**Kick-off: 1 m copper cable for 400G switch ports**

Our data-centre customers link switches and servers within one rack. At that distance optics waste power and money. They need a passive direct-attach cable with a fixed QSFP-DD plug at each end. It competes at a middle price, so unit cost matters, but a failed link costs the customer more than the cable. Plan for 50,000 cables a year.

**Function**
- Eight lanes of 50 Gb/s each way, which takes sixteen 100 ohm pairs.
- 1 m from tip to tip, within 50 mm.
- Each end identifies itself to the host over the port's two-wire bus, on 3.3 V.
- Swapped live from the aisle by hand, without tools. Release takes less than 30 N.

**Port interface (QSFP-DD, fixed)**
- Body in the cage: 18.35 x 8.5 mm, within 0.1 mm. Shoulder to tip: 58.3 mm.
- Forward stop face 10.1 mm behind the tip, in a recess at least 10.6 mm wide and 1.2 mm deep.
- Faces for the cage's two side latch flaps, 29.6 mm behind the stop face.
- Edge contact 16.42 mm wide and 1.0 mm thick, with 76 pads at 0.8 mm pitch. Its underside is 2.25 mm above the body's.
- Nothing outside the cage stands more than 3.4 mm above the body's top.
- Ports sit side by side at 19 mm pitch.

**Loads**
- 125 N pull on the cable while latched.
- 50 N pull on the release.
- 90 N insertion force at the contacts.

**Surroundings**
- Indoor air, case at 0 to 70 °C. No water sealing.
- The plug must be screened; dozens sit side by side.
- The cable must bend to a 25 mm radius behind the port.
- Mass below 220 g.
- Ships coiled and labelled, in a 300 mm square bag.

Processes and suppliers are open.

---

## What the port leaves free

The port fixes the outline, stop, latch faces and edge contact. I choose the cable, the housing, the release and the path that carries 125 N past the solder joints. I measure x forward from the plug's shoulder, y from its centreline and z up from its underside. The stop face is then at x = 48.2 and the latch faces are at x = 18.6.

Three loads size the plug:
- 125 N on the cable, from jacket to latch flaps
- 90 N pushing the contact card rearward
- 50 N on the release, after it reaches its end stop

## Main choices

| Choice | Taken | Rejected | Why it loses |
|---|---|---|---|
| Cable | Two eight-pair cables, 6.3 mm each | One sixteen-pair cable | Twice the area gives 6.3 × √2 = 8.9 mm. At three diameters it bends to 27 mm, over the 25 mm limit; 6.3 mm gives 19 mm |
| Housing | Two die-cast halves | Machined halves | 200,000 halves a year at three minutes each is 10,000 machine hours |
| Nose closure | Hooks cast into the side walls | Screws | Beside the card there is (18.35 − 16.42)/2 = 0.97 mm, too little for a screw |
| Slider return | One coil spring in each flank | One spring in one flank | It would push 6.9 mm off centre and cock the slider |

## Getting sixteen pairs onto the card

A pair is 1.6 mm wide and needs a 1.7 mm lane. Sixteen lanes side by side take 27.2 mm, so eight go on each face, in 13.6 mm. Their solder points lie in two rows. Resin covers the joints.

The card is an eight-layer board of low-loss, FR4-type laminate, 32 mm long. It is to carry the 76 gold pads, the identity memory and the series capacitors of the receive lanes, none of which is in the model yet. The laminate and the short board limit the loss, which has to be measured.

The lower shell's ledges support the card and its side walls centre it. Two posts in edge notches fix its length position. Four small ridges under the upper shell's ribs interfere by 0.05 mm and hold it down. Insertion loads the posts: 90 N over about 0.78 mm² of contact is 115 MPa. This is the most heavily loaded contact on the card.

## Keeping 125 N off the solder

A TPU collar is moulded over 13 mm of both jackets. The bonded area is about 475 mm², so the bond sees 125/475 = 0.26 MPa. The collar's neck has about 30 mm² of TPU round the pairs, or 4 MPa. A flange in a groove then bears on the shells' 1.8 mm rear wall.

The shells pass the pull to the cage's flaps through cast shoulders. Each flank has two lands, one in each shell. Between the slider's arm and the shoulder's bevel, the flap can meet each over 1.75 × 0.675 mm. Full contact gives 125/4.73 = 26 MPa. The release slider is not in this path.

## Letting go of the flaps

A U-shaped slider of 0.3 mm stainless strip has an arm in each flank. Behind the shoulder the arm dips to make room for the flap. A pull moves the arm back 2 mm, and a ramp near its tip lifts the flap. The crest stays 0.075 mm below the flank so that it clears the cage. A 0.4 mm deep bevel on the shoulder releases a flap lifted that far.

A toe ahead of the ramp runs behind the side wall, by 2.85 mm at rest and 0.85 mm at full stroke. A snagged arm therefore cannot spring out. Bent-in guide tabs meet the ends of their pockets and stop the stroke.

Each spring has 0.28 mm wire, a 1.42 mm mean diameter and 14 active coils. Its rate is 70,000 × 0.28⁴/(8 × 1.42³ × 14) = 1.34 N/mm. Compressed 1.8 mm at rest and 3.8 mm at full stroke, the two give 4.8 and 10.2 N. Sixteen coils go solid at 4.5 mm, and the shortest working length is 5.2 mm.

## Closing the screen

The braids are turned back over the collar's nose under copper tape. The shells squeeze this by 0.15 mm, and the TPU behind it keeps up the contact. A lip 0.8 mm deep laps the seam on the inside.

The hooks at the nose have a sloped face that draws the seam shut. They are cast with a 0.044 mm gap. Plating of 0.016 mm on four faces turns that into 0.02 mm of bite. Two rivets close the rear, and two cast dowels take the shear. Nobody needs to open the plug, so rivets suffice.

## Materials and processes

| Piece | Per cable | Material | Process and what it asks |
|---|---|---|---|
| Top and bottom shell | 2 + 2 | Zinc, nickel over copper | Die casting: walls mostly 0.8 mm, draft, pockets open to the seam, side cores for the hooks |
| Slider | 2 | 301 spring stainless | Progressive die: 1.2 mm bend radius, reliefs beside tabs |
| Pull tab | 2 | TPU | Moulded over the slider's slotted lugs |
| Spring | 4 | 304 stainless | Coiled |
| Rivet | 4 | C10C steel, nickel plated | Cold headed, tail rolled in a press |
| Card | 2 | Low-loss, FR4-type laminate | Etched, gold plated, reflowed |
| Collar | 2 | TPU | Moulded over the cable, parted along its axis |
| Plug label | 2 | PET | Die cut |

Zinc is heavier than aluminium, but it casts these thin walls and takes plating well. The mass limit allows it.

Bought in are bulk cable, the card's chips, heat-shrink sleeve, cloth and copper tape, resin, cable label and hook-and-loop ties. The jackets are cut to 1000 − 2 × 91.3 = 817 mm.

## Order of assembly

1. Populate and test the cards. Mould the tabs onto the sliders.
2. Thread the sleeves onto the cables, strip the jackets, wrap the pairs and mould the collar.
3. Turn back the braids, wind on the copper tape and shrink the sleeve.
4. Solder the pairs, cover the joints and program the memory.
5. Lay slider, springs, collar and card in the upturned top shell.
6. Hook in the bottom shell at the nose, swing it shut and set the rivets.
7. Repeat at the other end. Test, label, coil and tie.

## Check against the brief

| Target | Verdict |
|---|---|
| 8 × 50 Gb/s each way, 100 ohm | To be tested, with the card's loss and the solder pads as the doubts |
| 1 m ± 50 mm | Met with 817 mm jackets |
| Identification at 3.3 V | Open until the memory is on the card; then to be tested |
| Tool-free release under 30 N | To be tested: springs 10.2 N, about 24 N estimated with flap friction; also the finger's grip on a loop only 0.9 mm thick |
| Live swap | Open until the pads are drawn, staggered so that ground mates first |
| Body, stop, latch and card sizes | Body not shown: plating on four faces takes 8.5 to 8.56 mm and leaves the castings 0.04 mm, so the die must allow for it. Stop, latch and card outline met by nominal size; the recess is 1.3 mm deep and over 13 mm wide. The 76 pads are still to be drawn |
| 3.4 mm above the body | Not shown, with the slider tipped up: loop 2.6 + 0.7 = 3.3 mm, and 0.1 mm for moulding takes the rest. If the strap warps further, the slider needs less play. Tab root and slider bridge 3.0 + 0.2 = 3.2 mm; the shells are at 3.3 mm |
| 19 mm pitch | To be tested: the tab is 18.6 mm wide, which leaves 0.4 mm; play in two cages and sliders may use that up, and the tab must then be narrower |
| 125 N on the cable | To be tested: 0.26 MPa at the bond, 26 MPa at the shoulders |
| 50 N on the release | To be tested: slider peak estimated at 780 MPa against a yield of 1100 MPa; 15 MPa in the finger loop |
| 90 N insertion | To be tested: 115 MPa at the card posts |
| 0 to 70 °C | To be tested, mainly the TPU's grip and the screen's contact |
| Screening | To be tested; there is no gasket |
| 25 mm bend | To be tested: three diameters is 19 mm, which the supplier must confirm, and the sleeve stiffens the first 40 mm behind the collar |
| Under 220 g | To be weighed; about 170 g estimated |
| 300 mm bag | Met: about 260 × 225 mm coiled |
| Middle price | Not costed |
| 50,000 a year | Casting and moulding suit it; soldering 32 pair ends per cable has yet to be timed |

A rim 1 mm above the strap would give the finger a taller edge, but on a strap at 3.4 mm it would stand at 4.4 mm and might touch a cable above. So the loop is level with the strap, and both lie lower. The slider's arms have 0.15 mm of play up and down over a length of 36 mm. Tipped up, they lift the loop's end, 66 mm behind the shells, by 0.15 + 66 × 0.3/36 = 0.7 mm. With 0.1 mm for moulding, 3.4 − 0.7 − 0.1 = 2.6 mm is left. The slider's bridge is at 3.0 mm, and so is a pad on the tab that covers the top lugs; there the play adds only 0.2 mm.

Above the cable's sleeve this leaves a tab 0.9 mm thick, which gives the finger less to grip. The strap is therefore 12 mm wide and the loop's rim 2 mm. At 50 N the rim's two sides, about 3.4 mm² together, see 50/3.4 = 15 MPa, to be tested.

Two more spots are tight. The coil bends to about 20 mm where it leaves one sleeve, just above the cable's limit. The hooks' 0.02 mm of bite is no more than casting and plating can vary, so I have the hook faces in the die corrected from plated samples and both processes kept under control. Whether the seam stays shut over their remaining spread must be worked out before release; if not, the hooks need more bite. The model shows these faces at their nominal place.

design.py (build123d, millimetres) builds the pieces and their assembly, and ends with product, the parts list, where each made piece names the folder of its shop programs. Its other words: bodies: what moves as one, the first standing still; joins: how the copies of a body hold; joints: a tree, each at 0 in the pose drawn; flexible: thin and springy; stops: copies that meet at the end of a range; springs: their two ends; cables: drawn only; order: each copy with the way it comes from, and how far; show: about six seconds of the product at work; set: formed after fitting; in_place: wound, tied or threaded where it sits; yearly: how many are made in a year; spec: the ratings, loads, sizes and flows of such a product; tools: tool points with their payload.

FILE: design.py
"""400G QSFP-DD passive copper cable, 1 m, coiled and tied.

A plug's own frame: x from its shoulder toward its tip, z from its label face toward its heat-sink face.
"""
import math

from build123d import *


# QSFP-DD module outline
WIDTH, HEIGHT, TIP = 18.35, 8.5, 58.3
SIDE = WIDTH / 2
STOP = TIP - 10.1  # QSFP-DD forward stop face
LATCH = STOP - 29.6  # QSFP-DD latch shoulders
LEAD_OUT = (0.8, 0.4)  # the shoulders' bevel lets go of a flap that is lifted nearly flush
STOP_SIDE, STOP_DEPTH = 5.4, 1.3  # QSFP-DD recess for the cage's stop tab, at the standard's full width
KEY_START, KEY_Y, KEY_NOTCH = 32, (-8.1, -6.4), 2
NOSE_HOLE, NOSE_HOLE_X, NOSE_HOLE_Y = 1.4, 49.5, 6.7

# Shells
SPLIT = 5.3  # the seam, level with the cable's axis
AXIS = Pos(0, 0, SPLIT)
REAR, NOSE = -18.6, 44
BLOCK_TOP, BLOCK_BOTTOM, TOP_SLOPE, BOTTOM_SLOPE = 11.8, -1.5, 2.5, 1
LIP_Z, SKIRT_Z, SKIRT_END = 6.5, 5.7, 52
TONGUE_END, TONGUE_WIDTH, LEAD_IN = 50.4, 14, (0.8, 0.5)  # bevels that lead the nose into the cage
EDGE, DRAFT, CORE_DRAFT = 0.3, 1, 2.5
PLAY, RUN = 0.05, 0.15  # on each side of what lies still, and of what slides
HOOK_X, HOOK_Z, HOOK_REACH, HOOK_PLAY = 41.7, 3.7, 0.9, 0.2
COPPER_UM, NICKEL_UM = 8, 8  # the shells' plating
WEDGE, HOOK_BITE = 0.15, 0.02  # the hooks' slope draws the seam shut as the plated shells are swung together
HOOK_GAP = 4 * (COPPER_UM + NICKEL_UM) / 1000 - HOOK_BITE  # room for the plating on hook, nib and both faces of the seam
RIVET_X, RIVET_Y, RIVET_HOLE = -7.8, 7.2, 1.6
DOWEL_X, DOWEL_HOLE, DOWEL_PLAY, DOWEL_LENGTH = -5.6, 1.5, 0.06, 1.2
LAP, LAP_DEPTH = 0.75, 0.8  # the top shell's lip inside the seam
SEAT_LENGTH, SEAT_Y, SEAT_DEPTH = 6, 4.6, 0.8
LABEL_X, LABEL_SIZE, LABEL_RECESS, LABEL_CORNER = 23.2, (27.4, 11, 0.1), (28.4, 12, 0.15), 1
WALL, WALL_Y, BULKHEAD, BULKHEAD_GAP = 0.8, 8.39, 1, 0.35  # floor, side walls and nose wall round the card
BRIDGE_STOP_Z = 8.2  # the rear face is square up to here, where it stops the slider
INLET, GROOVE_X, SADDLE_END = (10.2, 8.6), (-16.8, -14.6), -11.4
REAR_ROOM_SIDE, REAR_ROOM_END, MID_ROOM_SIDE, MID_ROOM_X, CARD_ROOM_X = 5.3, -2.9, 6.9, -4.2, 22.8
LEDGE_Y, RIB_X, RIB_GAP, POST_LENGTH, POST_Y = 7.45, (26.4, 41), 0.15, 2.4, 7.5
CRUSH_X, CRUSH_BASE, CRUSH = (27.2, 40.4), 0.4, 0.05  # ridges that the card flattens by this much

# Paddle card, QSFP-DD: 16.42 x 1.0, 76 pads at 0.8
CARD_WIDTH, CARD_THICK, CARD_Z = 16.42, 1, 2.25
CARD_EDGE, CARD_CORNER, CARD_BEVEL = 57, 0.7, 0.3
CARD_REAR, NOTCH_X, NOTCH_LENGTH, NOTCH_R = 25, 38.5, POST_LENGTH + 2 * PLAY, 0.5
NOTCH_Y = POST_Y - NOTCH_R
LANE_PITCH, SOLDER_X = 1.7, (26.8, 31.8)  # eight pairs on each face, in two rows
LANES = [(k - 3.5) * LANE_PITCH for k in range(8)]
LANE_ROW = (1, 0, 1, 0, 0, 1, 0, 1)
COVER_END, COVER_WIDTH, COVER_THICK = 33.4, 14.2, 1.1

# Release slider, of hard stainless strip
SHEET, STROKE = 0.3, 2
BEND_R = 4 * SHEET  # rounder bends, which hard strip needs
ARM_Y, ARM_Z, ARM_END, ARM_CORNER, ARM_HEEL = 8.85, (1.1, 6.9), LATCH - 0.4, 1, (-21.6, 3.8)  # y is the middle of the sheet
CHANNEL_Y = ARM_Y - SHEET / 2 - 0.1  # the arm lies under the flank by as much as its spring bows it
BRIDGE_TOP = HEIGHT + 3  # under the block's top, since the slider has play
BRIDGE_X, BRIDGE_Z, LEG_TOP = (-23, REAR), BRIDGE_TOP - SHEET / 2, BRIDGE_TOP - SHEET - BEND_R
LUG_Z, LUG_STEP, LUG_STEP_X, TOP_LUG_Y = (6.6, 9.9), 0.6, (-24.6, -23.4), (2, 7)
LUG_END, LUG_SLOT, LUG_SLOT_X, LUG_RIM = -28.2, 1.4, -26.6, 0.8  # the tab is moulded through a slot in each lug
SIDE_SLOT, TOP_SLOT = [high - low - 2 * LUG_RIM for low, high in (LUG_Z, TOP_LUG_Y)]
LUG_PATH = [(LUG_END, -LUG_STEP), (LUG_STEP_X[0], -LUG_STEP), (LUG_STEP_X[1], 0)]  # each lug steps in behind the bridge
TOP_LUG_PATH = [(x, BRIDGE_Z + step) for x, step in [*LUG_PATH, (BRIDGE_X[0], 0)]]
DIP_Y, DIP_X = 7.95, (12, 15)  # room for the cage's latch flap
RAMP_X, CREST_Y, FINGER_Z = (18.8, 20.2, 21.4, 22.6), 8.95, (2.9, 5.1)  # the ramp that lifts the flap
TOE_X, TOE_Y, TOE_Z = (23.4, 24.2, 25.8), 8.05, 3.6  # the arm's toe slides behind the side wall, which keeps the arm in
ARM_PATH = [*[(x, ARM_Y + step) for x, step in LUG_PATH], (DIP_X[0], ARM_Y), (DIP_X[1], DIP_Y),
            (RAMP_X[0], DIP_Y), (RAMP_X[1], CREST_Y), (RAMP_X[2], CREST_Y), (RAMP_X[3], TOE_Y), (TOE_X[2], TOE_Y)]
ARM_OUTLINE = [(BRIDGE_X[0], LEG_TOP), (BRIDGE_X[0], LUG_Z[1]), (LUG_END, LUG_Z[1]), (LUG_END, LUG_Z[0]), (BRIDGE_X[0], LUG_Z[0]),
               ARM_HEEL, (REAR, ARM_Z[0]), (ARM_END - ARM_CORNER, ARM_Z[0]), (ARM_END, ARM_Z[0] + ARM_CORNER), (ARM_END, FINGER_Z[0]),
               (TOE_X[0], FINGER_Z[0]), (TOE_X[1], TOE_Z), (TOE_X[2], TOE_Z), (TOE_X[2], FINGER_Z[1]), (ARM_END, FINGER_Z[1]),
               (ARM_END, ARM_Z[1] - ARM_CORNER), (ARM_END - ARM_CORNER, ARM_Z[1]), (REAR, ARM_Z[1]), (REAR, LEG_TOP)]
GUIDE_X, GUIDE_ANGLE, GUIDE_LENGTH, GUIDE_ROOT, GUIDE_FLAT = (-16.3, 1.4), (45, 60), 2, 1.5, 0.4  # rear and front tabs
GUIDE_Y = [ARM_Y - SHEET / 2 - BEND_R * (1 - math.cos(a)) - GUIDE_FLAT * math.sin(a) for a in map(math.radians, GUIDE_ANGLE)]
GUIDES = [(GUIDE_X[k], GUIDE_ANGLE[k], ARM_Z[inward < 0], inward) for k, inward in ((0, 1), (1, 1), (1, -1))]  # rear end, angle, edge of the arm, way into it
RELIEF, RELIEF_PAST = 0.45, 0.2  # beside a bend, and past its start
TANG_X, TANG_Y, TANG_HEIGHT = -10.4, 6.1, 1.2  # the spring tang's rear face and its tip
WINDOW_X = (TANG_X - BEND_R - RELIEF_PAST, -7.4)
SPRING_D, SPRING_WIRE, SPRING_COILS, SPRING_FREE, SPRING_FITTED, SPRING_Y = 1.7, 0.28, 14, 9, 7.2, 6.9
TROUGH_D = SPRING_D + 0.2

# Pull tab, TPU of 60 Shore D
TAB_FRONT, TAB_ROOT_END, TAB_NECK, TAB_WIDTH, STRAP_WIDTH = -25, -29.2, -33.5, 18.6, 12
TAB_TOP, TAB_UNDER, TAB_EDGE = HEIGHT + 2.6, 10.2, 0.5  # QSFP-DD: 3.4 over the module at most, here with the slider tipped up; the underside clears the sleeve
PAD_SIDE = 8  # the pad over the top lugs is level with the slider's bridge
CHEEK_Z, CHEEK_Y, CHEEK_TAPER = 6, 7.1, 0.4  # pulled sideways, a cheek bears on the sleeve and spares the slider
LOOP_X, LOOP_R, EYE_X, EYE_R, RIM = -75.5, 9, -64, 6, 2
FIELD_X, FIELD_SIZE = -45, (20, 6, 0.1)
TAB_ORIGIN = Pos(TAB_FRONT, 0, TAB_UNDER)

# Rivet, semi-tubular
RIVET_D, HEAD_D, HEAD_HEIGHT, HEAD_RIM, DOME_R = 1.5, 2.6, 0.7, 0.2, 2
TAIL_D, TAIL_HEIGHT, TAIL_BORE, TAIL_DEPTH = 2.1, 0.3, 1, 0.2
GRIP = BLOCK_TOP - BLOCK_BOTTOM - 2 * SEAT_DEPTH

# Cables, their ends, ties and label. Oval sections are x, width and height
CABLE_D, SLEEVE_WALL = 6.3, 0.5
PAIR_WIDTH, PAIR_D = 1.6, 0.9
JACKET_END, JACKET_GRIP, JACKET_WAIST = -33, 13, 1.5  # both jackets are moulded into the collar
COLLAR_END, FLANGE_HEIGHT = JACKET_END - JACKET_GRIP, 11
COLLAR_TAIL = [(x, width, INLET[1]) for x, width in ((COLLAR_END, 14), (JACKET_END, 14), (-30.5, 12.6), (REAR - 0.1, 12.6))]
COLLAR_NOSE = [(x, 9.4, INLET[1]) for x in (GROOVE_X[1] - PLAY, SADDLE_END)]
FOIL, SQUEEZE = 0.2, 0.15  # turned-back braid with its tape, and by how much the saddles press it into the collar's nose
WRAP, BUNDLE_X, BUNDLE = 0.4, (-25, SADDLE_END + FOIL), (7.6, 6.8)
WRAP_ROWS = [(JACKET_END, 11.6, 5.3), *[(x, *BUNDLE) for x in BUNDLE_X]]
TIE_WIDTH, TIE_THICK, TIE_LAP = 12.5, 1.8, 0.9
MARKER_LENGTH, MARKER_THICK, MARKER_BEND = 28, 0.2, 70

PLUGS = {"right": Pos(60, 100, 14) * Rot(0, 1, 0) * Rot(-164, 0, 0), "left": Pos(-86, -50, 14) * Rot(0, 0, -78) * Rot(0, 3, 0) * Rot(29, 0, 0)}
TIES = [Pos(-121, -14.5, 5) * Rot(0, 0, -67), Pos(60, 28.5, 6.6) * Rot(0, 0, 117) * Rot(30, 0, 0)]
MARKER = Pos(-89.8, 70, 15) * Rot(0, 0, 228) * Rot(0, -7, 0)
# Sleeve sections behind the collar: x, width, height, y and z off the plug's axis, twist. Over the soft collar it is drawn straight
SLEEVE_ROWS = {"right": [(-60, 14.2, 9.2, 1, -0.8, 20), (-68, 13.7, 7.8, 1.8, -1.5, 40), (-77, 13.6, 7.4, 2.3, -1.8, 58), (-86, 13.6, 7.3, 2.6, -2, 75)],
               "left": [(-60, 14.2, 9.2, 1.2, -1.4, 0), (-68, 13.7, 7.8, 2.2, -2.8, 0), (-78, 13.6, 7.4, 3.3, -4.7, 2), (-89, 13.6, 7.3, 4.6, -6.8, 5)]}
# Each cable's way from the right sleeve to the left tie, on to the right tie, and on to the left sleeve
FIRST_WAY = [[(-62, 96, 10.5), (-90, 88, 10), (-116, 67, 10), (-127, 34, 7.5)],
             [(-100, -41, 3.2), (-70, -68.5, 3.2), (-35, -87, 3.2), (8, -94, 3.2), (46, -80, 3.2), (71, -50, 3.2), (77.5, -7, 3.2)],
             [(41, 56, 3.2), (10, 75, 3.2), (-34, 85.5, 3.2), (-71, 77.5, 7.5), (-88.5, 61, 16)]]
SECOND_WAY = [[(-64, 98, 3.5), (-92, 90, 3.2), (-118, 74, 3.2), (-133.5, 52, 3.2), (-136, 24, 3.2)],
              [(-106.5, -43.5, 5), (-68, -76, 8), (-33, -91.5, 9.5), (8, -91.5, 9), (40.5, -72, 4.5), (61.5, -43, 3.2), (68, -7, 5)],
              [(41, 53, 10), (10, 78, 9), (-33, 89.5, 9.5), (-60, 86.5, 11.5)]]


def slab(x0, x1, y0, y1, z0, z1, mode=Mode.ADD):
    with Locations(((x0 + x1) / 2, (y0 + y1) / 2, (z0 + z1) / 2)):
        Box(abs(x1 - x0), abs(y1 - y0), abs(z1 - z0), mode=mode)


def across(x, y=0, z=0):
    """The plane square to a plug's axis."""
    return Plane((x, y, z), (0, 1, 0), (1, 0, 0))


def lean(height):
    return height * math.tan(math.radians(DRAFT))


def pocket(x0, x1, y0, y1, mouth, floor, corner=0.6, blend=0.4):
    """What a drafted core leaves free, from its mouth to its floor."""
    with BuildPart() as core:
        with BuildSketch(Plane.XY.offset(mouth)), Locations(((x0 + x1) / 2, (y0 + y1) / 2)):
            RectangleRounded(x1 - x0, y1 - y0, corner)
        extrude(amount=floor - mouth, taper=CORE_DRAFT)
        if blend:
            fillet(core.edges().filter_by_position(Axis.Z, floor - 0.01, floor + 0.01), blend)
    return core.part


def section(x, y=0, z=0, twist=0):
    return across(x, y, z).location * Rot(0, 0, twist)


def oval(rows, grow=0, ruled=True):
    """A body through oval sections about the cable's axis, so much larger on each side."""
    with BuildPart() as body:
        for x, width, height, *place in rows:
            with BuildSketch(Plane(section(x, *place))):
                SlotOverall(width + 2 * grow, height + 2 * grow)
        loft(ruled=ruled)
    return body.part


def shell_room(top):
    """Inside of a shell: cable inlet, groove for the collar, saddle for the shield, troughs for the springs, room for pairs and card"""
    floor, block = (HEIGHT - WALL, BLOCK_TOP - WALL) if top else (WALL, BLOCK_BOTTOM + WALL)
    up, mid_side = (1, MID_ROOM_SIDE - LAP) if top else (-1, MID_ROOM_SIDE)
    with BuildPart() as room:
        add(AXIS * oval([(x, *INLET) for x in (REAR - 1, GROOVE_X[0] + 0.5)]))
        add(AXIS * oval([(x, *COLLAR_NOSE[0][1:]) for x in (GROOVE_X[1] - 0.5, SADDLE_END + 0.7)], FOIL - SQUEEZE))
        add(pocket(*GROOVE_X, -REAR_ROOM_SIDE, REAR_ROOM_SIDE, SPLIT, block, 0.7))
        add(pocket(SADDLE_END, REAR_ROOM_END, -REAR_ROOM_SIDE, REAR_ROOM_SIDE, SPLIT, block - up * SEAT_DEPTH))
        add(pocket(MID_ROOM_X, CARD_ROOM_X + 3, -mid_side, mid_side, SPLIT, floor, 1))
        add(pocket(CARD_ROOM_X, NOSE - BULKHEAD, -LEDGE_Y, LEDGE_Y, SPLIT, LIP_Z if top else floor, 1))
        if top:  # the roof stays thick under the key groove
            add(pocket(CARD_ROOM_X, NOSE - BULKHEAD, KEY_Y[1] + WALL, -KEY_Y[1], SPLIT, floor, 1))
        else:  # ledges for the card
            add(pocket(CARD_ROOM_X, NOSE + 2, -WALL_Y, WALL_Y, SPLIT, CARD_Z, 0.2, blend=0))
        with BuildSketch(across(TANG_X, z=SPLIT)), Locations((SPRING_Y, 0), (-SPRING_Y, 0)):
            Circle(TROUGH_D / 2)
        extrude(amount=-SPRING_FITTED - (0 if top else PLAY))  # the closing shell passes the spring's end
    return room.part


def side_pockets():
    """In each flank: the arm's channel, the latch pocket with its shoulders, and pockets for guide tabs and spring tang."""
    low, high, deep, out = ARM_Z[0] - RUN, ARM_Z[1] + RUN, DIP_Y - SHEET / 2 - RUN, SIDE + 1
    finger_low, step_y = FINGER_Z[0] - RUN - PLAY, TOE_Y - SHEET / 2 - PLAY
    tang_z = [SPLIT + side * (TANG_HEIGHT / 2 + RUN) for side in (-1, 1)]
    with BuildPart() as cuts:
        with BuildSketch(Plane.XY.offset(low)):
            Polygon((REAR - 1, CHANNEL_Y), (DIP_X[0] - STROKE, CHANNEL_Y), (DIP_X[1] - STROKE, deep), (LATCH, deep),
                    (LATCH, SIDE - LEAD_OUT[1]), (LATCH + LEAD_OUT[0], SIDE), (LATCH + LEAD_OUT[0], out), (REAR - 1, out), align=None)
        extrude(amount=high - low)
        # The ramp's slot has a step that bears the toe while the ramp lifts the flap
        slab(LATCH, RAMP_X[1] - RELIEF, deep, out, finger_low, SPLIT)
        slab(LATCH, CARD_ROOM_X + RUN, step_y, out, finger_low, SPLIT)
        # The front pockets end the stroke; the rear one runs out, and passes outside the spring's trough
        slab(GUIDE_X[1] - STROKE, GUIDE_X[1] + GUIDE_LENGTH + RELIEF, GUIDE_Y[1] - RUN, out, low, high)
        slab(REAR - 1, GUIDE_X[0] + GUIDE_LENGTH + RELIEF, GUIDE_Y[0] - RUN, out, low, SPLIT)
        # The tang's slot is narrower than the spring, which stays in its trough
        slab(TANG_X - SPRING_FITTED, TANG_X, SPRING_Y, out, tang_z[0], SPLIT)
        slab(WINDOW_X[0] - STROKE, TANG_X + SHEET + RELIEF, TANG_Y - RUN, out, *tang_z)
        mirror(about=Plane.XZ)
    return cuts.part


def prism(plane, points, reach):
    """An outline drawn out to both sides of its plane."""
    with BuildPart() as body:
        with BuildSketch(plane):
            Polygon(*points, align=None)
        extrude(amount=reach, both=True)
    return body.part


def lead_in(plane, x, edge, inward, size=LEAD_IN):
    """What a bevel takes off an edge at the nose."""
    return prism(plane, [(x - 2 * size[0], edge - inward * size[1]), (x + size[0], edge - inward * size[1]), (x + size[0], edge + 2 * inward * size[1])], WIDTH)


def dowels(play, past=0):
    """Tapered pins of the top shell, or their holes in the bottom shell"""
    with BuildPart() as pins:
        with BuildSketch(Plane.XY.offset(SPLIT)), Locations((DOWEL_X, RIVET_Y), (DOWEL_X, -RIVET_Y)):
            Circle(DOWEL_HOLE / 2 - play)
        extrude(amount=-DOWEL_LENGTH - past, taper=CORE_DRAFT)
    return pins.part


def hook_z(x):
    """Height of the hooks' wedge face."""
    return HOOK_Z + WEDGE * (x - HOOK_X)


def rivet_seats(face, floor):
    return [pocket(RIVET_X - SEAT_LENGTH / 2, RIVET_X + SEAT_LENGTH / 2, y0, y1, face, floor, 1.5, EDGE) for y0, y1 in ((SEAT_Y, WIDTH), (-WIDTH, -SEAT_Y))]


def shell_blank(profile):
    """A side profile drawn across the plug's width, with its outer edges rounded."""
    with BuildPart() as blank:
        add(prism(Plane.XZ, profile, SIDE))
        fillet([edge for edge in blank.edges().filter_by(Axis.X) if not 0 < edge.center().Z < HEIGHT], EDGE)
        add([lead_in(Plane.XY, max(profile)[0], side * SIDE, -side) for side in (1, -1)], mode=Mode.SUBTRACT)
    return blank.part

def make_top_shell():
    card_top, floor, throat = CARD_Z + CARD_THICK, HEIGHT - STOP_DEPTH, HOOK_X + HOOK_REACH
    rib_z, rib_y = card_top + RIB_GAP, (LEDGE_Y + 0.1, WALL_Y - PLAY - 0.1)
    with BuildPart() as shell:
        add(shell_blank([(REAR, SPLIT), (NOSE, SPLIT), (NOSE, SKIRT_Z), (SKIRT_END, SKIRT_Z), (SKIRT_END + 0.5, LIP_Z), (TIP, LIP_Z), (TIP, HEIGHT),
                         (0, HEIGHT), (-TOP_SLOPE, BLOCK_TOP), (REAR + lean(BLOCK_TOP - BRIDGE_STOP_Z), BLOCK_TOP), (REAR, BRIDGE_STOP_Z)]))
        add(lead_in(Plane.XZ, TIP, HEIGHT, -1, (EDGE, EDGE)), mode=Mode.SUBTRACT)
        slab(NOSE, TIP, -WALL_Y, WALL_Y, SPLIT, LIP_Z, Mode.SUBTRACT)
        add(shell_room(True), mode=Mode.SUBTRACT)
        slab(NOSE - BULKHEAD, NOSE, -WALL_Y, WALL_Y, card_top + BULKHEAD_GAP, SPLIT)
        add(dowels(DOWEL_PLAY))
        for side in (1, -1):
            # The lip laps the seam and centres the bottom shell; beside the card a rib does so
            add(pocket(MID_ROOM_X + 1.5, CARD_ROOM_X - 0.5, *sorted((side * (MID_ROOM_SIDE - LAP), side * (MID_ROOM_SIDE - PLAY))), SPLIT, SPLIT - LAP_DEPTH, 0.2, blend=0))
            add(pocket(*RIB_X, *sorted((side * LEDGE_Y, side * (WALL_Y - PLAY))), SPLIT, rib_z, 0.2, blend=0))
            # Under the rib: a tapered post in the card's notch, and ridges that press the card onto its ledge
            add(pocket(NOTCH_X - POST_LENGTH / 2, NOTCH_X + POST_LENGTH / 2, *sorted(side * y for y in rib_y), rib_z, CARD_Z + HOOK_PLAY, 0.1, blend=0))
            for x in CRUSH_X:
                add(prism(Plane.XZ.offset(side * sum(rib_y) / 2), [(x - CRUSH_BASE / 2, rib_z), (x, card_top - CRUSH), (x + CRUSH_BASE / 2, rib_z)], (rib_y[1] - rib_y[0]) / 2))
            # Nose hook
            add(prism(Plane.XZ.offset(side * (WALL_Y + SIDE) / 2), [(HOOK_X, CARD_Z + BULKHEAD_GAP), (NOSE, CARD_Z + BULKHEAD_GAP), (NOSE, SPLIT), (throat, SPLIT),
                                                                    (throat, hook_z(throat)), (HOOK_X, HOOK_Z)], (SIDE - WALL_Y) / 2))
        add(side_pockets(), mode=Mode.SUBTRACT)
        add(rivet_seats(BLOCK_TOP, BLOCK_TOP - SEAT_DEPTH), mode=Mode.SUBTRACT)
        # Stop recess, key groove and the notch in the thin rib
        add(pocket(STOP, TIP + 2, KEY_Y[0], STOP_SIDE, HEIGHT, floor, EDGE, blend=0), mode=Mode.SUBTRACT)
        add(prism(Plane.XZ.offset(-(KEY_Y[0] + STOP_SIDE) / 2), [(TIP - LEAD_IN[0], floor), (TIP, floor - EDGE), (TIP, floor)], (STOP_SIDE - KEY_Y[0]) / 2 - RUN), mode=Mode.SUBTRACT)
        add(pocket(KEY_START, STOP + KEY_NOTCH, *KEY_Y, HEIGHT, floor, blend=0), mode=Mode.SUBTRACT)
        add(pocket(STOP, STOP + KEY_NOTCH, -WIDTH, KEY_Y[1], HEIGHT, floor, blend=0), mode=Mode.SUBTRACT)
        with Locations(*[(NOSE_HOLE_X, side * NOSE_HOLE_Y, HEIGHT) for side in (1, -1)]):
            Hole(NOSE_HOLE / 2, HEIGHT - SPLIT)
        with Locations(*[(RIVET_X, side * RIVET_Y) for side in (1, -1)]):
            Hole(RIVET_HOLE / 2)
    return shell.part

def make_bottom_shell():
    heel, nib = HOOK_X - HOOK_PLAY, HOOK_X + HOOK_REACH - HOOK_PLAY  # the nibs lie in the top shell's hooks
    with BuildPart() as shell:
        add(shell_blank([(REAR + lean(SPLIT - BLOCK_BOTTOM), BLOCK_BOTTOM), (-BOTTOM_SLOPE, BLOCK_BOTTOM), (0, 0), (NOSE, 0), (NOSE, CARD_Z), (heel, CARD_Z),
                         *[(x, hook_z(x) + HOOK_GAP) for x in (heel, nib)], (nib, SPLIT - HOOK_PLAY), (HOOK_X - HOOK_REACH, SPLIT), (REAR, SPLIT)]))
        add(lead_in(Plane.XZ, NOSE, 0, 1), mode=Mode.SUBTRACT)
        with BuildSketch(), Locations((NOSE, 0)):
            RectangleRounded(2 * (TONGUE_END - NOSE), TONGUE_WIDTH, 0.5)
        extrude(amount=WALL)
        add(lead_in(Plane.XZ, TONGUE_END, 0, 1), mode=Mode.SUBTRACT)
        add(dowels(0, EDGE), mode=Mode.SUBTRACT)
        add(shell_room(False), mode=Mode.SUBTRACT)
        slab(heel, NOSE, -WALL_Y, WALL_Y, CARD_Z - BULKHEAD_GAP, CARD_Z, Mode.SUBTRACT)
        add(side_pockets(), mode=Mode.SUBTRACT)
        add(rivet_seats(BLOCK_BOTTOM, BLOCK_BOTTOM + SEAT_DEPTH), mode=Mode.SUBTRACT)
        with BuildSketch(), Locations((LABEL_X, 0)):
            RectangleRounded(*LABEL_RECESS[:2], LABEL_CORNER)
        extrude(amount=LABEL_RECESS[2], mode=Mode.SUBTRACT)
        with Locations(*[(RIVET_X, side * RIVET_Y) for side in (1, -1)]):
            Hole(RIVET_HOLE / 2)
    return shell.part


def bent_strip(plane, path, width):
    """Slider stock bent along a path through its middle."""
    with BuildPart() as strip:
        with BuildSketch(plane):
            with BuildLine():
                FilletPolyline(*path, radius=BEND_R + SHEET / 2)
            trace(line_width=SHEET)
        extrude(amount=width, dir=plane.z_dir)
    return strip.part


def guide_path(angle, edge, inward):
    """A guide tab seen along the arm, from its relief's floor to its tip."""
    turn = math.radians(angle)
    setback = (BEND_R + SHEET / 2) * math.tan(turn / 2)
    knee, length = edge + inward * (GUIDE_ROOT - setback), setback + GUIDE_FLAT
    return [(ARM_Y, edge + inward * (GUIDE_ROOT + RELIEF_PAST)), (ARM_Y, knee), (ARM_Y - length * math.sin(turn), knee - inward * length * math.cos(turn))]


def make_slider():
    tang = TANG_X + SHEET / 2
    with BuildPart() as slider:
        # One arm, with its side lug, window and reliefs
        add(bent_strip(Plane.XY, ARM_PATH, BLOCK_TOP))
        with BuildSketch(Plane.XZ):
            Polygon(*ARM_OUTLINE, align=None)
            with Locations((LUG_SLOT_X, sum(LUG_Z) / 2)):
                SlotOverall(SIDE_SLOT, LUG_SLOT, rotation=90, mode=Mode.SUBTRACT)
            with Locations((sum(WINDOW_X) / 2, SPLIT)):
                RectangleRounded(WINDOW_X[1] - WINDOW_X[0], TANG_HEIGHT + 2 * RELIEF, SHEET / 2, mode=Mode.SUBTRACT)
            with Locations(*[(x + GUIDE_LENGTH / 2, edge) for x, _, edge, _ in GUIDES]):
                RectangleRounded(GUIDE_LENGTH + 2 * RELIEF, 2 * (GUIDE_ROOT + RELIEF_PAST), SHEET / 2, mode=Mode.SUBTRACT)
        extrude(amount=WIDTH, both=True, mode=Mode.INTERSECT)
        # Guide tabs and spring tang
        for x, *guide in GUIDES:
            add(bent_strip(across(x), guide_path(*guide), GUIDE_LENGTH))
        add(bent_strip(Plane.XY.offset(SPLIT - TANG_HEIGHT / 2), [(WINDOW_X[0], ARM_Y), (tang, ARM_Y), (tang, TANG_Y)], TANG_HEIGHT))
        # Half of the bridge, with its top lug
        add(bent_strip(across(BRIDGE_X[0]), [(ARM_Y, LUG_Z[1]), (ARM_Y, BRIDGE_Z), (0, BRIDGE_Z)], BRIDGE_X[1] - BRIDGE_X[0]))
        add(bent_strip(Plane.XZ.offset(-TOP_LUG_Y[1]), TOP_LUG_PATH, TOP_LUG_Y[1] - TOP_LUG_Y[0]))
        with BuildSketch(Plane.XY.offset(BRIDGE_Z - LUG_STEP)), Locations((LUG_SLOT_X, sum(TOP_LUG_Y) / 2)):
            SlotOverall(TOP_SLOT, LUG_SLOT, rotation=90)
        extrude(amount=SHEET, both=True, mode=Mode.SUBTRACT)
        mirror(about=Plane.XZ)
    return slider.part


def teardrop(inset):
    """The loop's outline: a large and a small round and their tangents."""
    angle = math.acos((LOOP_R - EYE_R) / (EYE_X - LOOP_X))
    large, small = [(x + (r - inset) * math.cos(angle), (r - inset) * math.sin(angle)) for x, r in ((LOOP_X, LOOP_R), (EYE_X, EYE_R))]
    with BuildSketch() as drop:
        with BuildLine():
            ThreePointArc(large, (LOOP_X - LOOP_R + inset, 0), (large[0], -large[1]))
            ThreePointArc(small, (EYE_X + EYE_R - inset, 0), (small[0], -small[1]))
            for side in (1, -1):
                Line((large[0], side * large[1]), (small[0], side * small[1]))
        make_face()
    return drop.sketch


def tab_body():
    """The tab's outside, about the front edge of its underside."""
    thick, root = TAB_TOP - TAB_UNDER, TAB_FRONT - TAB_ROOT_END
    half = [(TAB_FRONT, TAB_WIDTH / 2), (TAB_ROOT_END, TAB_WIDTH / 2), (TAB_NECK, STRAP_WIDTH / 2), (EYE_X, STRAP_WIDTH / 2)]
    with BuildPart() as tab:
        # Root, strap and finger loop, all level
        with BuildSketch(Plane.XY.offset(TAB_UNDER)) as strap:
            Polygon(*half, *[(x, -y) for x, y in half[::-1]], align=None)
            add(teardrop(0))
            fillet(strap.vertices().filter_by_position(Axis.X, EYE_X, TAB_NECK + 1), 4)
            add(teardrop(RIM), mode=Mode.SUBTRACT)
        extrude(amount=thick)
        fillet(tab.edges().group_by(Axis.Z)[-1].filter_by(Axis.Y, reverse=True), TAB_EDGE)
        # Pad over the slider's top lugs
        slab(TAB_ROOT_END, TAB_FRONT, -PAD_SIDE, PAD_SIDE, TAB_TOP, BRIDGE_TOP)
        # Tapered cheeks round the slider's side lugs
        for side in (1, -1):
            for z, length in ((TAB_UNDER, root), (CHEEK_Z, root - 2 * CHEEK_TAPER)):
                with BuildSketch(Plane.XY.offset(z)), Locations((TAB_FRONT - root / 2, side * (CHEEK_Y + TAB_WIDTH / 2) / 2)):
                    Rectangle(length, TAB_WIDTH / 2 - CHEEK_Y - 2 * lean(TAB_UNDER - z))
            loft(ruled=True)
        fillet(tab.edges().group_by(Axis.Z)[0], TAB_EDGE)
        with BuildSketch(Plane.XY.offset(TAB_TOP)), Locations((FIELD_X, 0)):
            RectangleRounded(*FIELD_SIZE[:2], TAB_EDGE)
        extrude(amount=-FIELD_SIZE[2], mode=Mode.SUBTRACT)
    return TAB_ORIGIN.inverse() * tab.part


def make_pull_tab():
    with BuildPart() as tab:
        add(tab_body())
        add(TAB_ORIGIN.inverse() * make_slider(), mode=Mode.SUBTRACT)
    return tab.part


def make_spring():
    """Pushes the slider forward again"""
    with BuildPart() as spring:
        with BuildSketch():
            Circle(SPRING_D / 2)
            Circle(SPRING_D / 2 - SPRING_WIRE, mode=Mode.SUBTRACT)
        extrude(amount=SPRING_FITTED)
    return spring.part


def make_rivet(tail=TAIL_D, length=TAIL_HEIGHT):
    """As set; with a longer tail of the shank's size, as headed."""
    end, floor = -GRIP - length, -GRIP + TAIL_DEPTH
    flare = [(RIVET_D / 2, -GRIP), (tail / 2, -GRIP)] if tail > RIVET_D else []
    with BuildPart() as rivet:
        with BuildSketch(Plane.XZ):
            with BuildLine():
                RadiusArc((0, HEAD_HEIGHT), (HEAD_D / 2, HEAD_RIM), DOME_R)
                Polyline((HEAD_D / 2, HEAD_RIM), (HEAD_D / 2, 0), (RIVET_D / 2, 0), *flare, (tail / 2, end),
                         (TAIL_BORE / 2, end), (TAIL_BORE / 2, floor), (0, floor), (0, HEAD_HEIGHT))
            make_face()
        revolve(axis=Axis.Z)
        if flare:
            fillet(rivet.edges().group_by(Axis.Z)[0], TAIL_HEIGHT / 2)
    return rivet.part


def make_paddle_card():
    with BuildPart() as card:
        with BuildSketch() as outline:
            with Locations(((CARD_REAR + CARD_EDGE) / 2, 0)):
                Rectangle(CARD_EDGE - CARD_REAR, CARD_WIDTH)
            chamfer(outline.vertices().group_by(Axis.X)[-1], CARD_CORNER)
            with Locations(*[(NOTCH_X, side * CARD_WIDTH / 2) for side in (1, -1)]):
                RectangleRounded(NOTCH_LENGTH, CARD_WIDTH - 2 * NOTCH_Y, NOTCH_R, mode=Mode.SUBTRACT)
        extrude(amount=CARD_THICK)
        chamfer(card.edges().filter_by(Axis.Y).group_by(Axis.X)[-1], CARD_BEVEL)
    return card.part


def make_joint_cover():
    """Resin over the pair ends and solder joints of one card face"""
    with BuildPart() as cover:
        with BuildSketch(), Locations(((CARD_REAR + COVER_END) / 2, 0)):
            RectangleRounded(COVER_END - CARD_REAR, COVER_WIDTH, 0.2)
        extrude(amount=COVER_THICK)
        for y, row in zip(LANES, LANE_ROW):
            with BuildSketch(across(CARD_REAR, y, PAIR_D / 2 - 0.02)):
                SlotOverall(PAIR_WIDTH, PAIR_D)
            extrude(amount=SOLDER_X[row] - CARD_REAR, mode=Mode.SUBTRACT)
    return cover.part


def make_bundle_wrap():
    """Film that gathers the sixteen pairs from both jackets, the braids combed over it and cloth tape round them, as one tube"""
    with BuildPart() as wrap:
        add(oval(WRAP_ROWS))
        add(oval(WRAP_ROWS, -WRAP), mode=Mode.SUBTRACT)
    return wrap.part


def make_shield_foil():
    """Copper tape, with the braids' ends turned back under it over the collar's nose"""
    with BuildPart() as foil:
        add(oval([(x, *COLLAR_NOSE[0][1:]) for x in (GROOVE_X[1], BUNDLE_X[1])], FOIL))
        add([oval(COLLAR_NOSE), oval(WRAP_ROWS[1:])], mode=Mode.SUBTRACT)
    return foil.part


def cable_end(length=JACKET_GRIP):
    """What the collar is moulded on: two jackets side by side, and the wrapped bundle"""
    with BuildPart() as end:
        with BuildSketch(across(JACKET_END)):
            Rectangle(CABLE_D, JACKET_WAIST)
            with GridLocations(CABLE_D, 0, 2, 1):
                Circle(CABLE_D / 2)
        extrude(amount=-length)
        add(oval(WRAP_ROWS))
    return end.part


def make_collar():
    """Strain relief: a tail on both jackets, a neck in the inlet, a drafted flange in the groove, and a nose that springs the shield"""
    with BuildPart() as collar:
        add([oval(COLLAR_TAIL), oval([(x, *INLET) for x in (COLLAR_TAIL[-1][0], GROOVE_X[0] + 0.5)]),
             oval([(GROOVE_X[1] - 0.5, *COLLAR_NOSE[0][1:]), COLLAR_NOSE[1]])])
        for side in (1, -1):
            add(pocket(GROOVE_X[0] + PLAY, GROOVE_X[1] - PLAY, PLAY - REAR_ROOM_SIDE, REAR_ROOM_SIDE - PLAY, 0, side * FLANGE_HEIGHT / 2, 0.7))
        add(cable_end(), mode=Mode.SUBTRACT)
    return collar.part


def make_sleeve(end):
    """Heat-shrink tube: full over the collar, flat over the two jackets; its hot-melt lining fills the step between them."""
    rows = [*[(x, *[size + 2 * SLEEVE_WALL for size in COLLAR_TAIL[0][1:]]) for x in (COLLAR_END, COLLAR_END - 2)], *SLEEVE_ROWS[end]]
    with BuildPart() as sleeve:
        add([oval(COLLAR_TAIL, SLEEVE_WALL), oval(rows, ruled=False)])
        add([oval(COLLAR_TAIL), oval([(x, 2 * CABLE_D, CABLE_D, *place) for x, _, _, *place in rows], ruled=False)], mode=Mode.SUBTRACT)
    return sleeve.part


def make_plug_label():
    """One under each plug."""
    with BuildPart() as label:
        with BuildSketch():
            RectangleRounded(*LABEL_SIZE[:2], LABEL_CORNER)
        extrude(amount=LABEL_SIZE[2])
    return label.part


def marker_end(end):
    """Where the cable enters (-1) or leaves (1) its label."""
    return Pos(0, MARKER_BEND) * Rot(0, 0, end * math.degrees(MARKER_LENGTH / 2 / MARKER_BEND)) * Pos(0, -MARKER_BEND)


def make_cable_label():
    with BuildPart() as label:
        with BuildSketch(Plane(marker_end(-1) * across(0).location)):
            Circle(CABLE_D / 2 + MARKER_THICK)
            Circle(CABLE_D / 2, mode=Mode.SUBTRACT)
        revolve(axis=Axis((0, MARKER_BEND, 0), (0, 0, 1)), revolution_arc=math.degrees(MARKER_LENGTH / MARKER_BEND))
    return label.part


def make_coil_tie():
    """Hook-and-loop tape, two turns round both cables, with its end lapped over the top."""
    with BuildPart() as tie:
        with BuildSketch(across(-TIE_WIDTH / 2)):
            SlotCenterToCenter(CABLE_D, CABLE_D + 2 * (TIE_THICK + TIE_LAP))
            Rectangle(2 * CABLE_D, 2 * CABLE_D, align=(Align.MAX, Align.MIN), mode=Mode.INTERSECT)
            SlotCenterToCenter(CABLE_D, CABLE_D + 2 * TIE_THICK)
            SlotCenterToCenter(CABLE_D, CABLE_D, mode=Mode.SUBTRACT)
        extrude(amount=TIE_WIDTH)
    return tie.part


CARD_FACES = (Pos(0, 0, CARD_Z + CARD_THICK), Pos(0, 0, CARD_Z) * Rot(180, 0, 0))

if __name__ == "__main__":
    top_shell, bottom_shell, slider, pull_tab = make_top_shell(), make_bottom_shell(), make_slider(), make_pull_tab()
    spring, rivet, card, cover = make_spring(), make_rivet(), make_paddle_card(), make_joint_cover()
    wrap, foil, collar, label, tie = make_bundle_wrap(), make_shield_foil(), make_collar(), make_plug_label(), make_coil_tie()
    plugs = PLUGS.values()
    assembly = Compound(children=[
        *[plug * top_shell for plug in plugs],  # Top shell
        *[plug * bottom_shell for plug in plugs],  # Bottom shell
        *[plug * slider for plug in plugs],  # Slider
        *[plug * TAB_ORIGIN * pull_tab for plug in plugs],  # Pull tab
        *[plug * Pos(TANG_X, side * SPRING_Y, SPLIT) * Rot(0, -90, 0) * spring for plug in plugs for side in (1, -1)],  # Spring
        *[plug * Pos(RIVET_X, side * RIVET_Y, BLOCK_TOP - SEAT_DEPTH) * rivet for plug in plugs for side in (1, -1)],  # Rivet
        *[plug * Pos(0, 0, CARD_Z) * card for plug in plugs],  # Paddle card
        *[plug * face * cover for plug in plugs for face in CARD_FACES],  # Joint cover
        *[plug * AXIS * wrap for plug in plugs],  # Bundle wrap
        *[plug * AXIS * foil for plug in plugs],  # Shield foil
        *[plug * AXIS * collar for plug in plugs],  # Collar
        PLUGS["right"] * AXIS * make_sleeve("right"),  # Right sleeve-1
        PLUGS["left"] * AXIS * make_sleeve("left"),  # Left sleeve-1
        *[plug * Pos(LABEL_X, 0, LABEL_RECESS[2] - LABEL_SIZE[2]) * label for plug in plugs],  # Plug label
        MARKER * make_cable_label(),  # Cable label-1
        *[place * tie for place in TIES],  # Coil tie
    ])


def at(place, *point):
    return tuple((place * Pos(*point)).position)


def way(place, *direction):
    return tuple((place * Pos(*direction)).position - place.position)


def heading(before, here, after):
    """The tangent of the arc through three points."""
    return tuple(((here - before) / (here - before).length ** 2 + (after - here) / (after - here).length ** 2).normalized())


def through(stations):
    """A place leads a cable along its own x; at a bare point it follows the stations before and after."""
    points = [Vector(s) if isinstance(s, tuple) else s.position for s in stations]
    return [["frame", tuple(points[k]), heading(*points[k - 1:k + 2]) if isinstance(s, tuple) else way(s, 1, 0, 0)] for k, s in enumerate(stations)]


def turned(stations):
    return [s if isinstance(s, tuple) else s * Rot(0, 0, 180) for s in stations[::-1]]


def jacket(end, side):
    """One jacket's way: from its end in the collar, and out through the sleeve."""
    axis = PLUGS[end] * AXIS
    return [*turned([axis * Pos(x, side * CABLE_D / 2) for x in (COLLAR_END, JACKET_END)]),
            *[at(axis * section(x, *place), side * CABLE_D / 2, 0) for x, _, _, *place in SLEEVE_ROWS[end]]]


def bulk_cable(side):
    """The eight-pair cable that leaves the right plug on that side of its axis."""
    runs, label = (FIRST_WAY, []) if side < 0 else (SECOND_WAY, [MARKER * marker_end(end) for end in (-1, 1)])
    ties = [[tie * Pos(x * TIE_WIDTH / 2, turn * side * CABLE_D / 2) for x in (-1, 1)] for tie, turn in zip(TIES, (-1, 1))]
    return [*jacket("right", side), *runs[0], *ties[0], *runs[1], *ties[1], *runs[2], *label, *turned(jacket("left", -side))]


def pair_end(end, face, lane):
    """A twinax pair from the bundle wrap to its solder pads"""
    plug, row = PLUGS[end], LANE_ROW[lane]
    seat = Rot(180 * face - 180 * LANES[lane] / (len(LANES) * LANE_PITCH), 0, 0) * Pos(0, 0, BUNDLE[1] / 2 - WRAP - (row + 0.5) * PAIR_D)
    return [*[plug * AXIS * Pos(x, 0) * seat for x in BUNDLE_X],
            *[plug * CARD_FACES[face] * Pos(x, LANES[lane], PAIR_D / 2) for x in (CARD_ROOM_X, SOLDER_X[row])]]


def pair(face, lane):
    """Transmit n of one card is receive n of the other: the same lane on the other face."""
    side = 1 if (LANES[lane] > 0) == (face == 0) else -1
    return [*turned(pair_end("right", face, lane)), *bulk_cable(side), *pair_end("left", 1 - face, lane)]


def two(name, n):
    """The two copies of a piece in plug n."""
    return [f"{name}-{2 * n - 1}", f"{name}-{2 * n}"]

def plug_order(n, end):
    plug = PLUGS[end]
    up, down, rear = way(plug, 0, 0, 1), way(plug, 0, 0, -1), way(plug, -1, 0, 0)
    return [
        # Tab and collar are moulded where they sit, and the sleeve is slid up wide and then shrunk
        {"group": f"release {n}", "steps": [{"put": [f"Slider-{n}"]}, {"put": [f"Pull tab-{n}"], "from": rear, "travel": 10}]},
        {"group": f"cable end {n}", "steps": [
            {"put": [f"Bundle wrap-{n}"]}, {"put": [f"Collar-{n}"], "from": way(plug, 1, 0, 0), "travel": 40},
            {"put": [f"Shield foil-{n}"], "in_place": "wound"}, {"put": [f"{end.title()} sleeve-1"], "from": rear, "travel": 30}]},
        {"group": f"card {n}", "steps": [{"put": [f"Paddle card-{n}"]}, {"put": two("Joint cover", n), "in_place": "poured"}]},
        {"group": f"plug {n}", "steps": [
            {"put": [f"Top shell-{n}"]},
            {"put": [f"@release {n}"], "from": down, "travel": 20},
            {"put": two("Spring", n), "from": down, "travel": 10},
            # Cable end and card are soldered together by now and are laid in as one
            {"put": [f"@cable end {n}"], "from": down, "travel": 20},
            {"put": [f"@card {n}"], "from": down, "travel": 10},
            {"put": [f"Bottom shell-{n}"], "turn": {"at": at(plug, HOOK_X, 0, HOOK_Z), "axis": way(plug, 0, -1, 0), "angle": 8},
             "path": [way(plug, -1.2, 0, -0.17), way(plug, 0, 0, -15)]},  # hooked in at the nose and swung shut
            {"put": two("Rivet", n), "from": up, "travel": 15},
            {"put": [f"Plug label-{n}"], "from": down, "travel": 5}]},
        {"put": [f"@plug {n}"], "from": [0, 0, 1], "travel": 40}]


def plug_joins(n, end):
    return [[f"Pull tab-{n}", f"Slider-{n}", "overmould"], [f"Collar-{n}", f"Bundle wrap-{n}", "overmould"],
            *[[f"Shield foil-{n}", f"{name}-{n}", "glue"] for name in ("Bundle wrap", "Collar")], [f"{end.title()} sleeve-1", f"Collar-{n}", "glue"],
            [f"Plug label-{n}", f"Bottom shell-{n}", "glue"],
            *[[copy, f"Paddle card-{n}", "glue"] for copy in two("Joint cover", n)],
            *[[copy, f"Bottom shell-{n}", "stake"] for copy in two("Rivet", n)]]


ENDS = list(enumerate(PLUGS, 1))
PULL = way(PLUGS["right"], -1, 0, 0)
product = {
    "name": "400G QSFP-DD passive copper cable, 1 m",
    "yearly": 50000,
    "pieces": {
        "Top shell": {"folder": "top_shell", "material": "zinc", "finish": "nickel"},
        "Bottom shell": {"folder": "bottom_shell", "material": "zinc", "finish": "nickel"},
        "Slider": {"folder": "slider", "material": "stainless spring steel 301", "finish": "stainless steel"},
        "Pull tab": {"folder": "pull_tab", "material": "TPU", "finish": "#0f45ad plastic"},
        "Spring": {"folder": "spring", "material": "stainless steel 304", "finish": "stainless steel"},
        "Rivet": {"folder": "rivet", "material": "cold-heading steel C10C", "finish": "nickel", "set": True},
        "Paddle card": {"folder": "paddle_card", "material": "FR4", "finish": "green"},
        "Collar": {"folder": "collar", "material": "TPU", "finish": "black plastic"},
        "Plug label": {"folder": "plug_label", "material": "PET", "finish": "white plastic"},
        "Joint cover": {"bought": "UV-cured potting resin", "material": "resin", "finish": "clear", "grams": 0.1},
        "Bundle wrap": {"bought": "acetate cloth tape, 20 wide", "material": "fabric", "finish": "black fabric", "grams": 0.2},
        # The foil has no spring of its own: it gives with the collar under it
        "Shield foil": {"bought": "copper foil tape, 3 wide, conductive adhesive", "material": "copper", "finish": "copper", "grams": 0.06, "flexible": True},
        **{f"{end.title()} sleeve": {"bought": "adhesive-lined heat-shrink tube 16/8, 70 long", "material": "polyolefin", "finish": "black rubber", "grams": 1.5} for end in PLUGS},
        "Cable label": {"bought": "wrap-round cable label, 28 wide", "material": "PET", "finish": "white plastic", "grams": 0.1},
        "Coil tie": {"bought": "hook-and-loop tape, 12.5 wide", "material": "fabric", "finish": "black fabric", "grams": 0.6},
    },
    "bodies": {"frame": [], **{f"{end} slider": [f"Slider-{n}", f"Pull tab-{n}"] for n, end in ENDS}},
    "joins": [join for n, end in ENDS for join in plug_joins(n, end)],
    "joints": [{"name": f"{end} release", "type": "slide", "on": "frame", "moves": f"{end} slider", "at": at(plug, 0, 0, SPLIT),
                "axis": way(plug, -1, 0, 0), "range": [0, STROKE]} for end, plug in PLUGS.items()],
    "stops": [{"joint": f"{end} release", "at": stop, "between": [f"Slider-{n}", f"Top shell-{n}"]} for n, end in ENDS for stop in (0, STROKE)],
    "springs": [{"copy": copy, "from": ["frame", at(PLUGS[end], TANG_X - SPRING_FITTED, side * SPRING_Y, SPLIT)],
                 "to": [f"{end} slider", at(PLUGS[end], TANG_X, side * SPRING_Y, SPLIT)]} for n, end in ENDS for copy, side in zip(two("Spring", n), (1, -1))],
    # Two bought, jacketed cables, and the sixteen 30 AWG twinax pairs that run in them from card to card.
    "cables": [*[{"d": CABLE_D, "finish": "black rubber", "through": through(bulk_cable(side))} for side in (1, -1)],
               *[{"d": PAIR_D, "finish": "aluminium", "through": through(pair(face, lane))} for face in (0, 1) for lane in range(len(LANES))]],
    "order": [*[step for n, end in ENDS for step in plug_order(n, end)], {"put": ["Cable label-1", "Coil tie-1", "Coil tie-2"], "in_place": "wound"}],
    "show": [{"move": {f"{end} release": to}, "seconds": 1.5} for end in PLUGS for to in (STROKE, 0)],
    "spec": {"mates": [["Top shell-1", "QSFP-DD module"]], "volts": 3.3, "watts": 0.02,
             "swap": {"pull": PULL, "grip": "Pull tab-1", "release": "right release", "tools": False},
             # QSFP-DD forces: extraction at the tab, insertion at the card, and the pull on the cable that the latch holds
             "loads": [{"on": "Pull tab-1", "newtons": 50, "way": PULL, "at": at(PLUGS["right"], LOOP_X - LOOP_R + RIM, 0, (TAB_TOP + TAB_UNDER) / 2)},
                       {"on": "Paddle card-1", "newtons": 90, "way": PULL},
                       {"on": "Collar-1", "newtons": 125, "way": PULL, "at": at(PLUGS["right"], COLLAR_END, 0, SPLIT)}]},
}
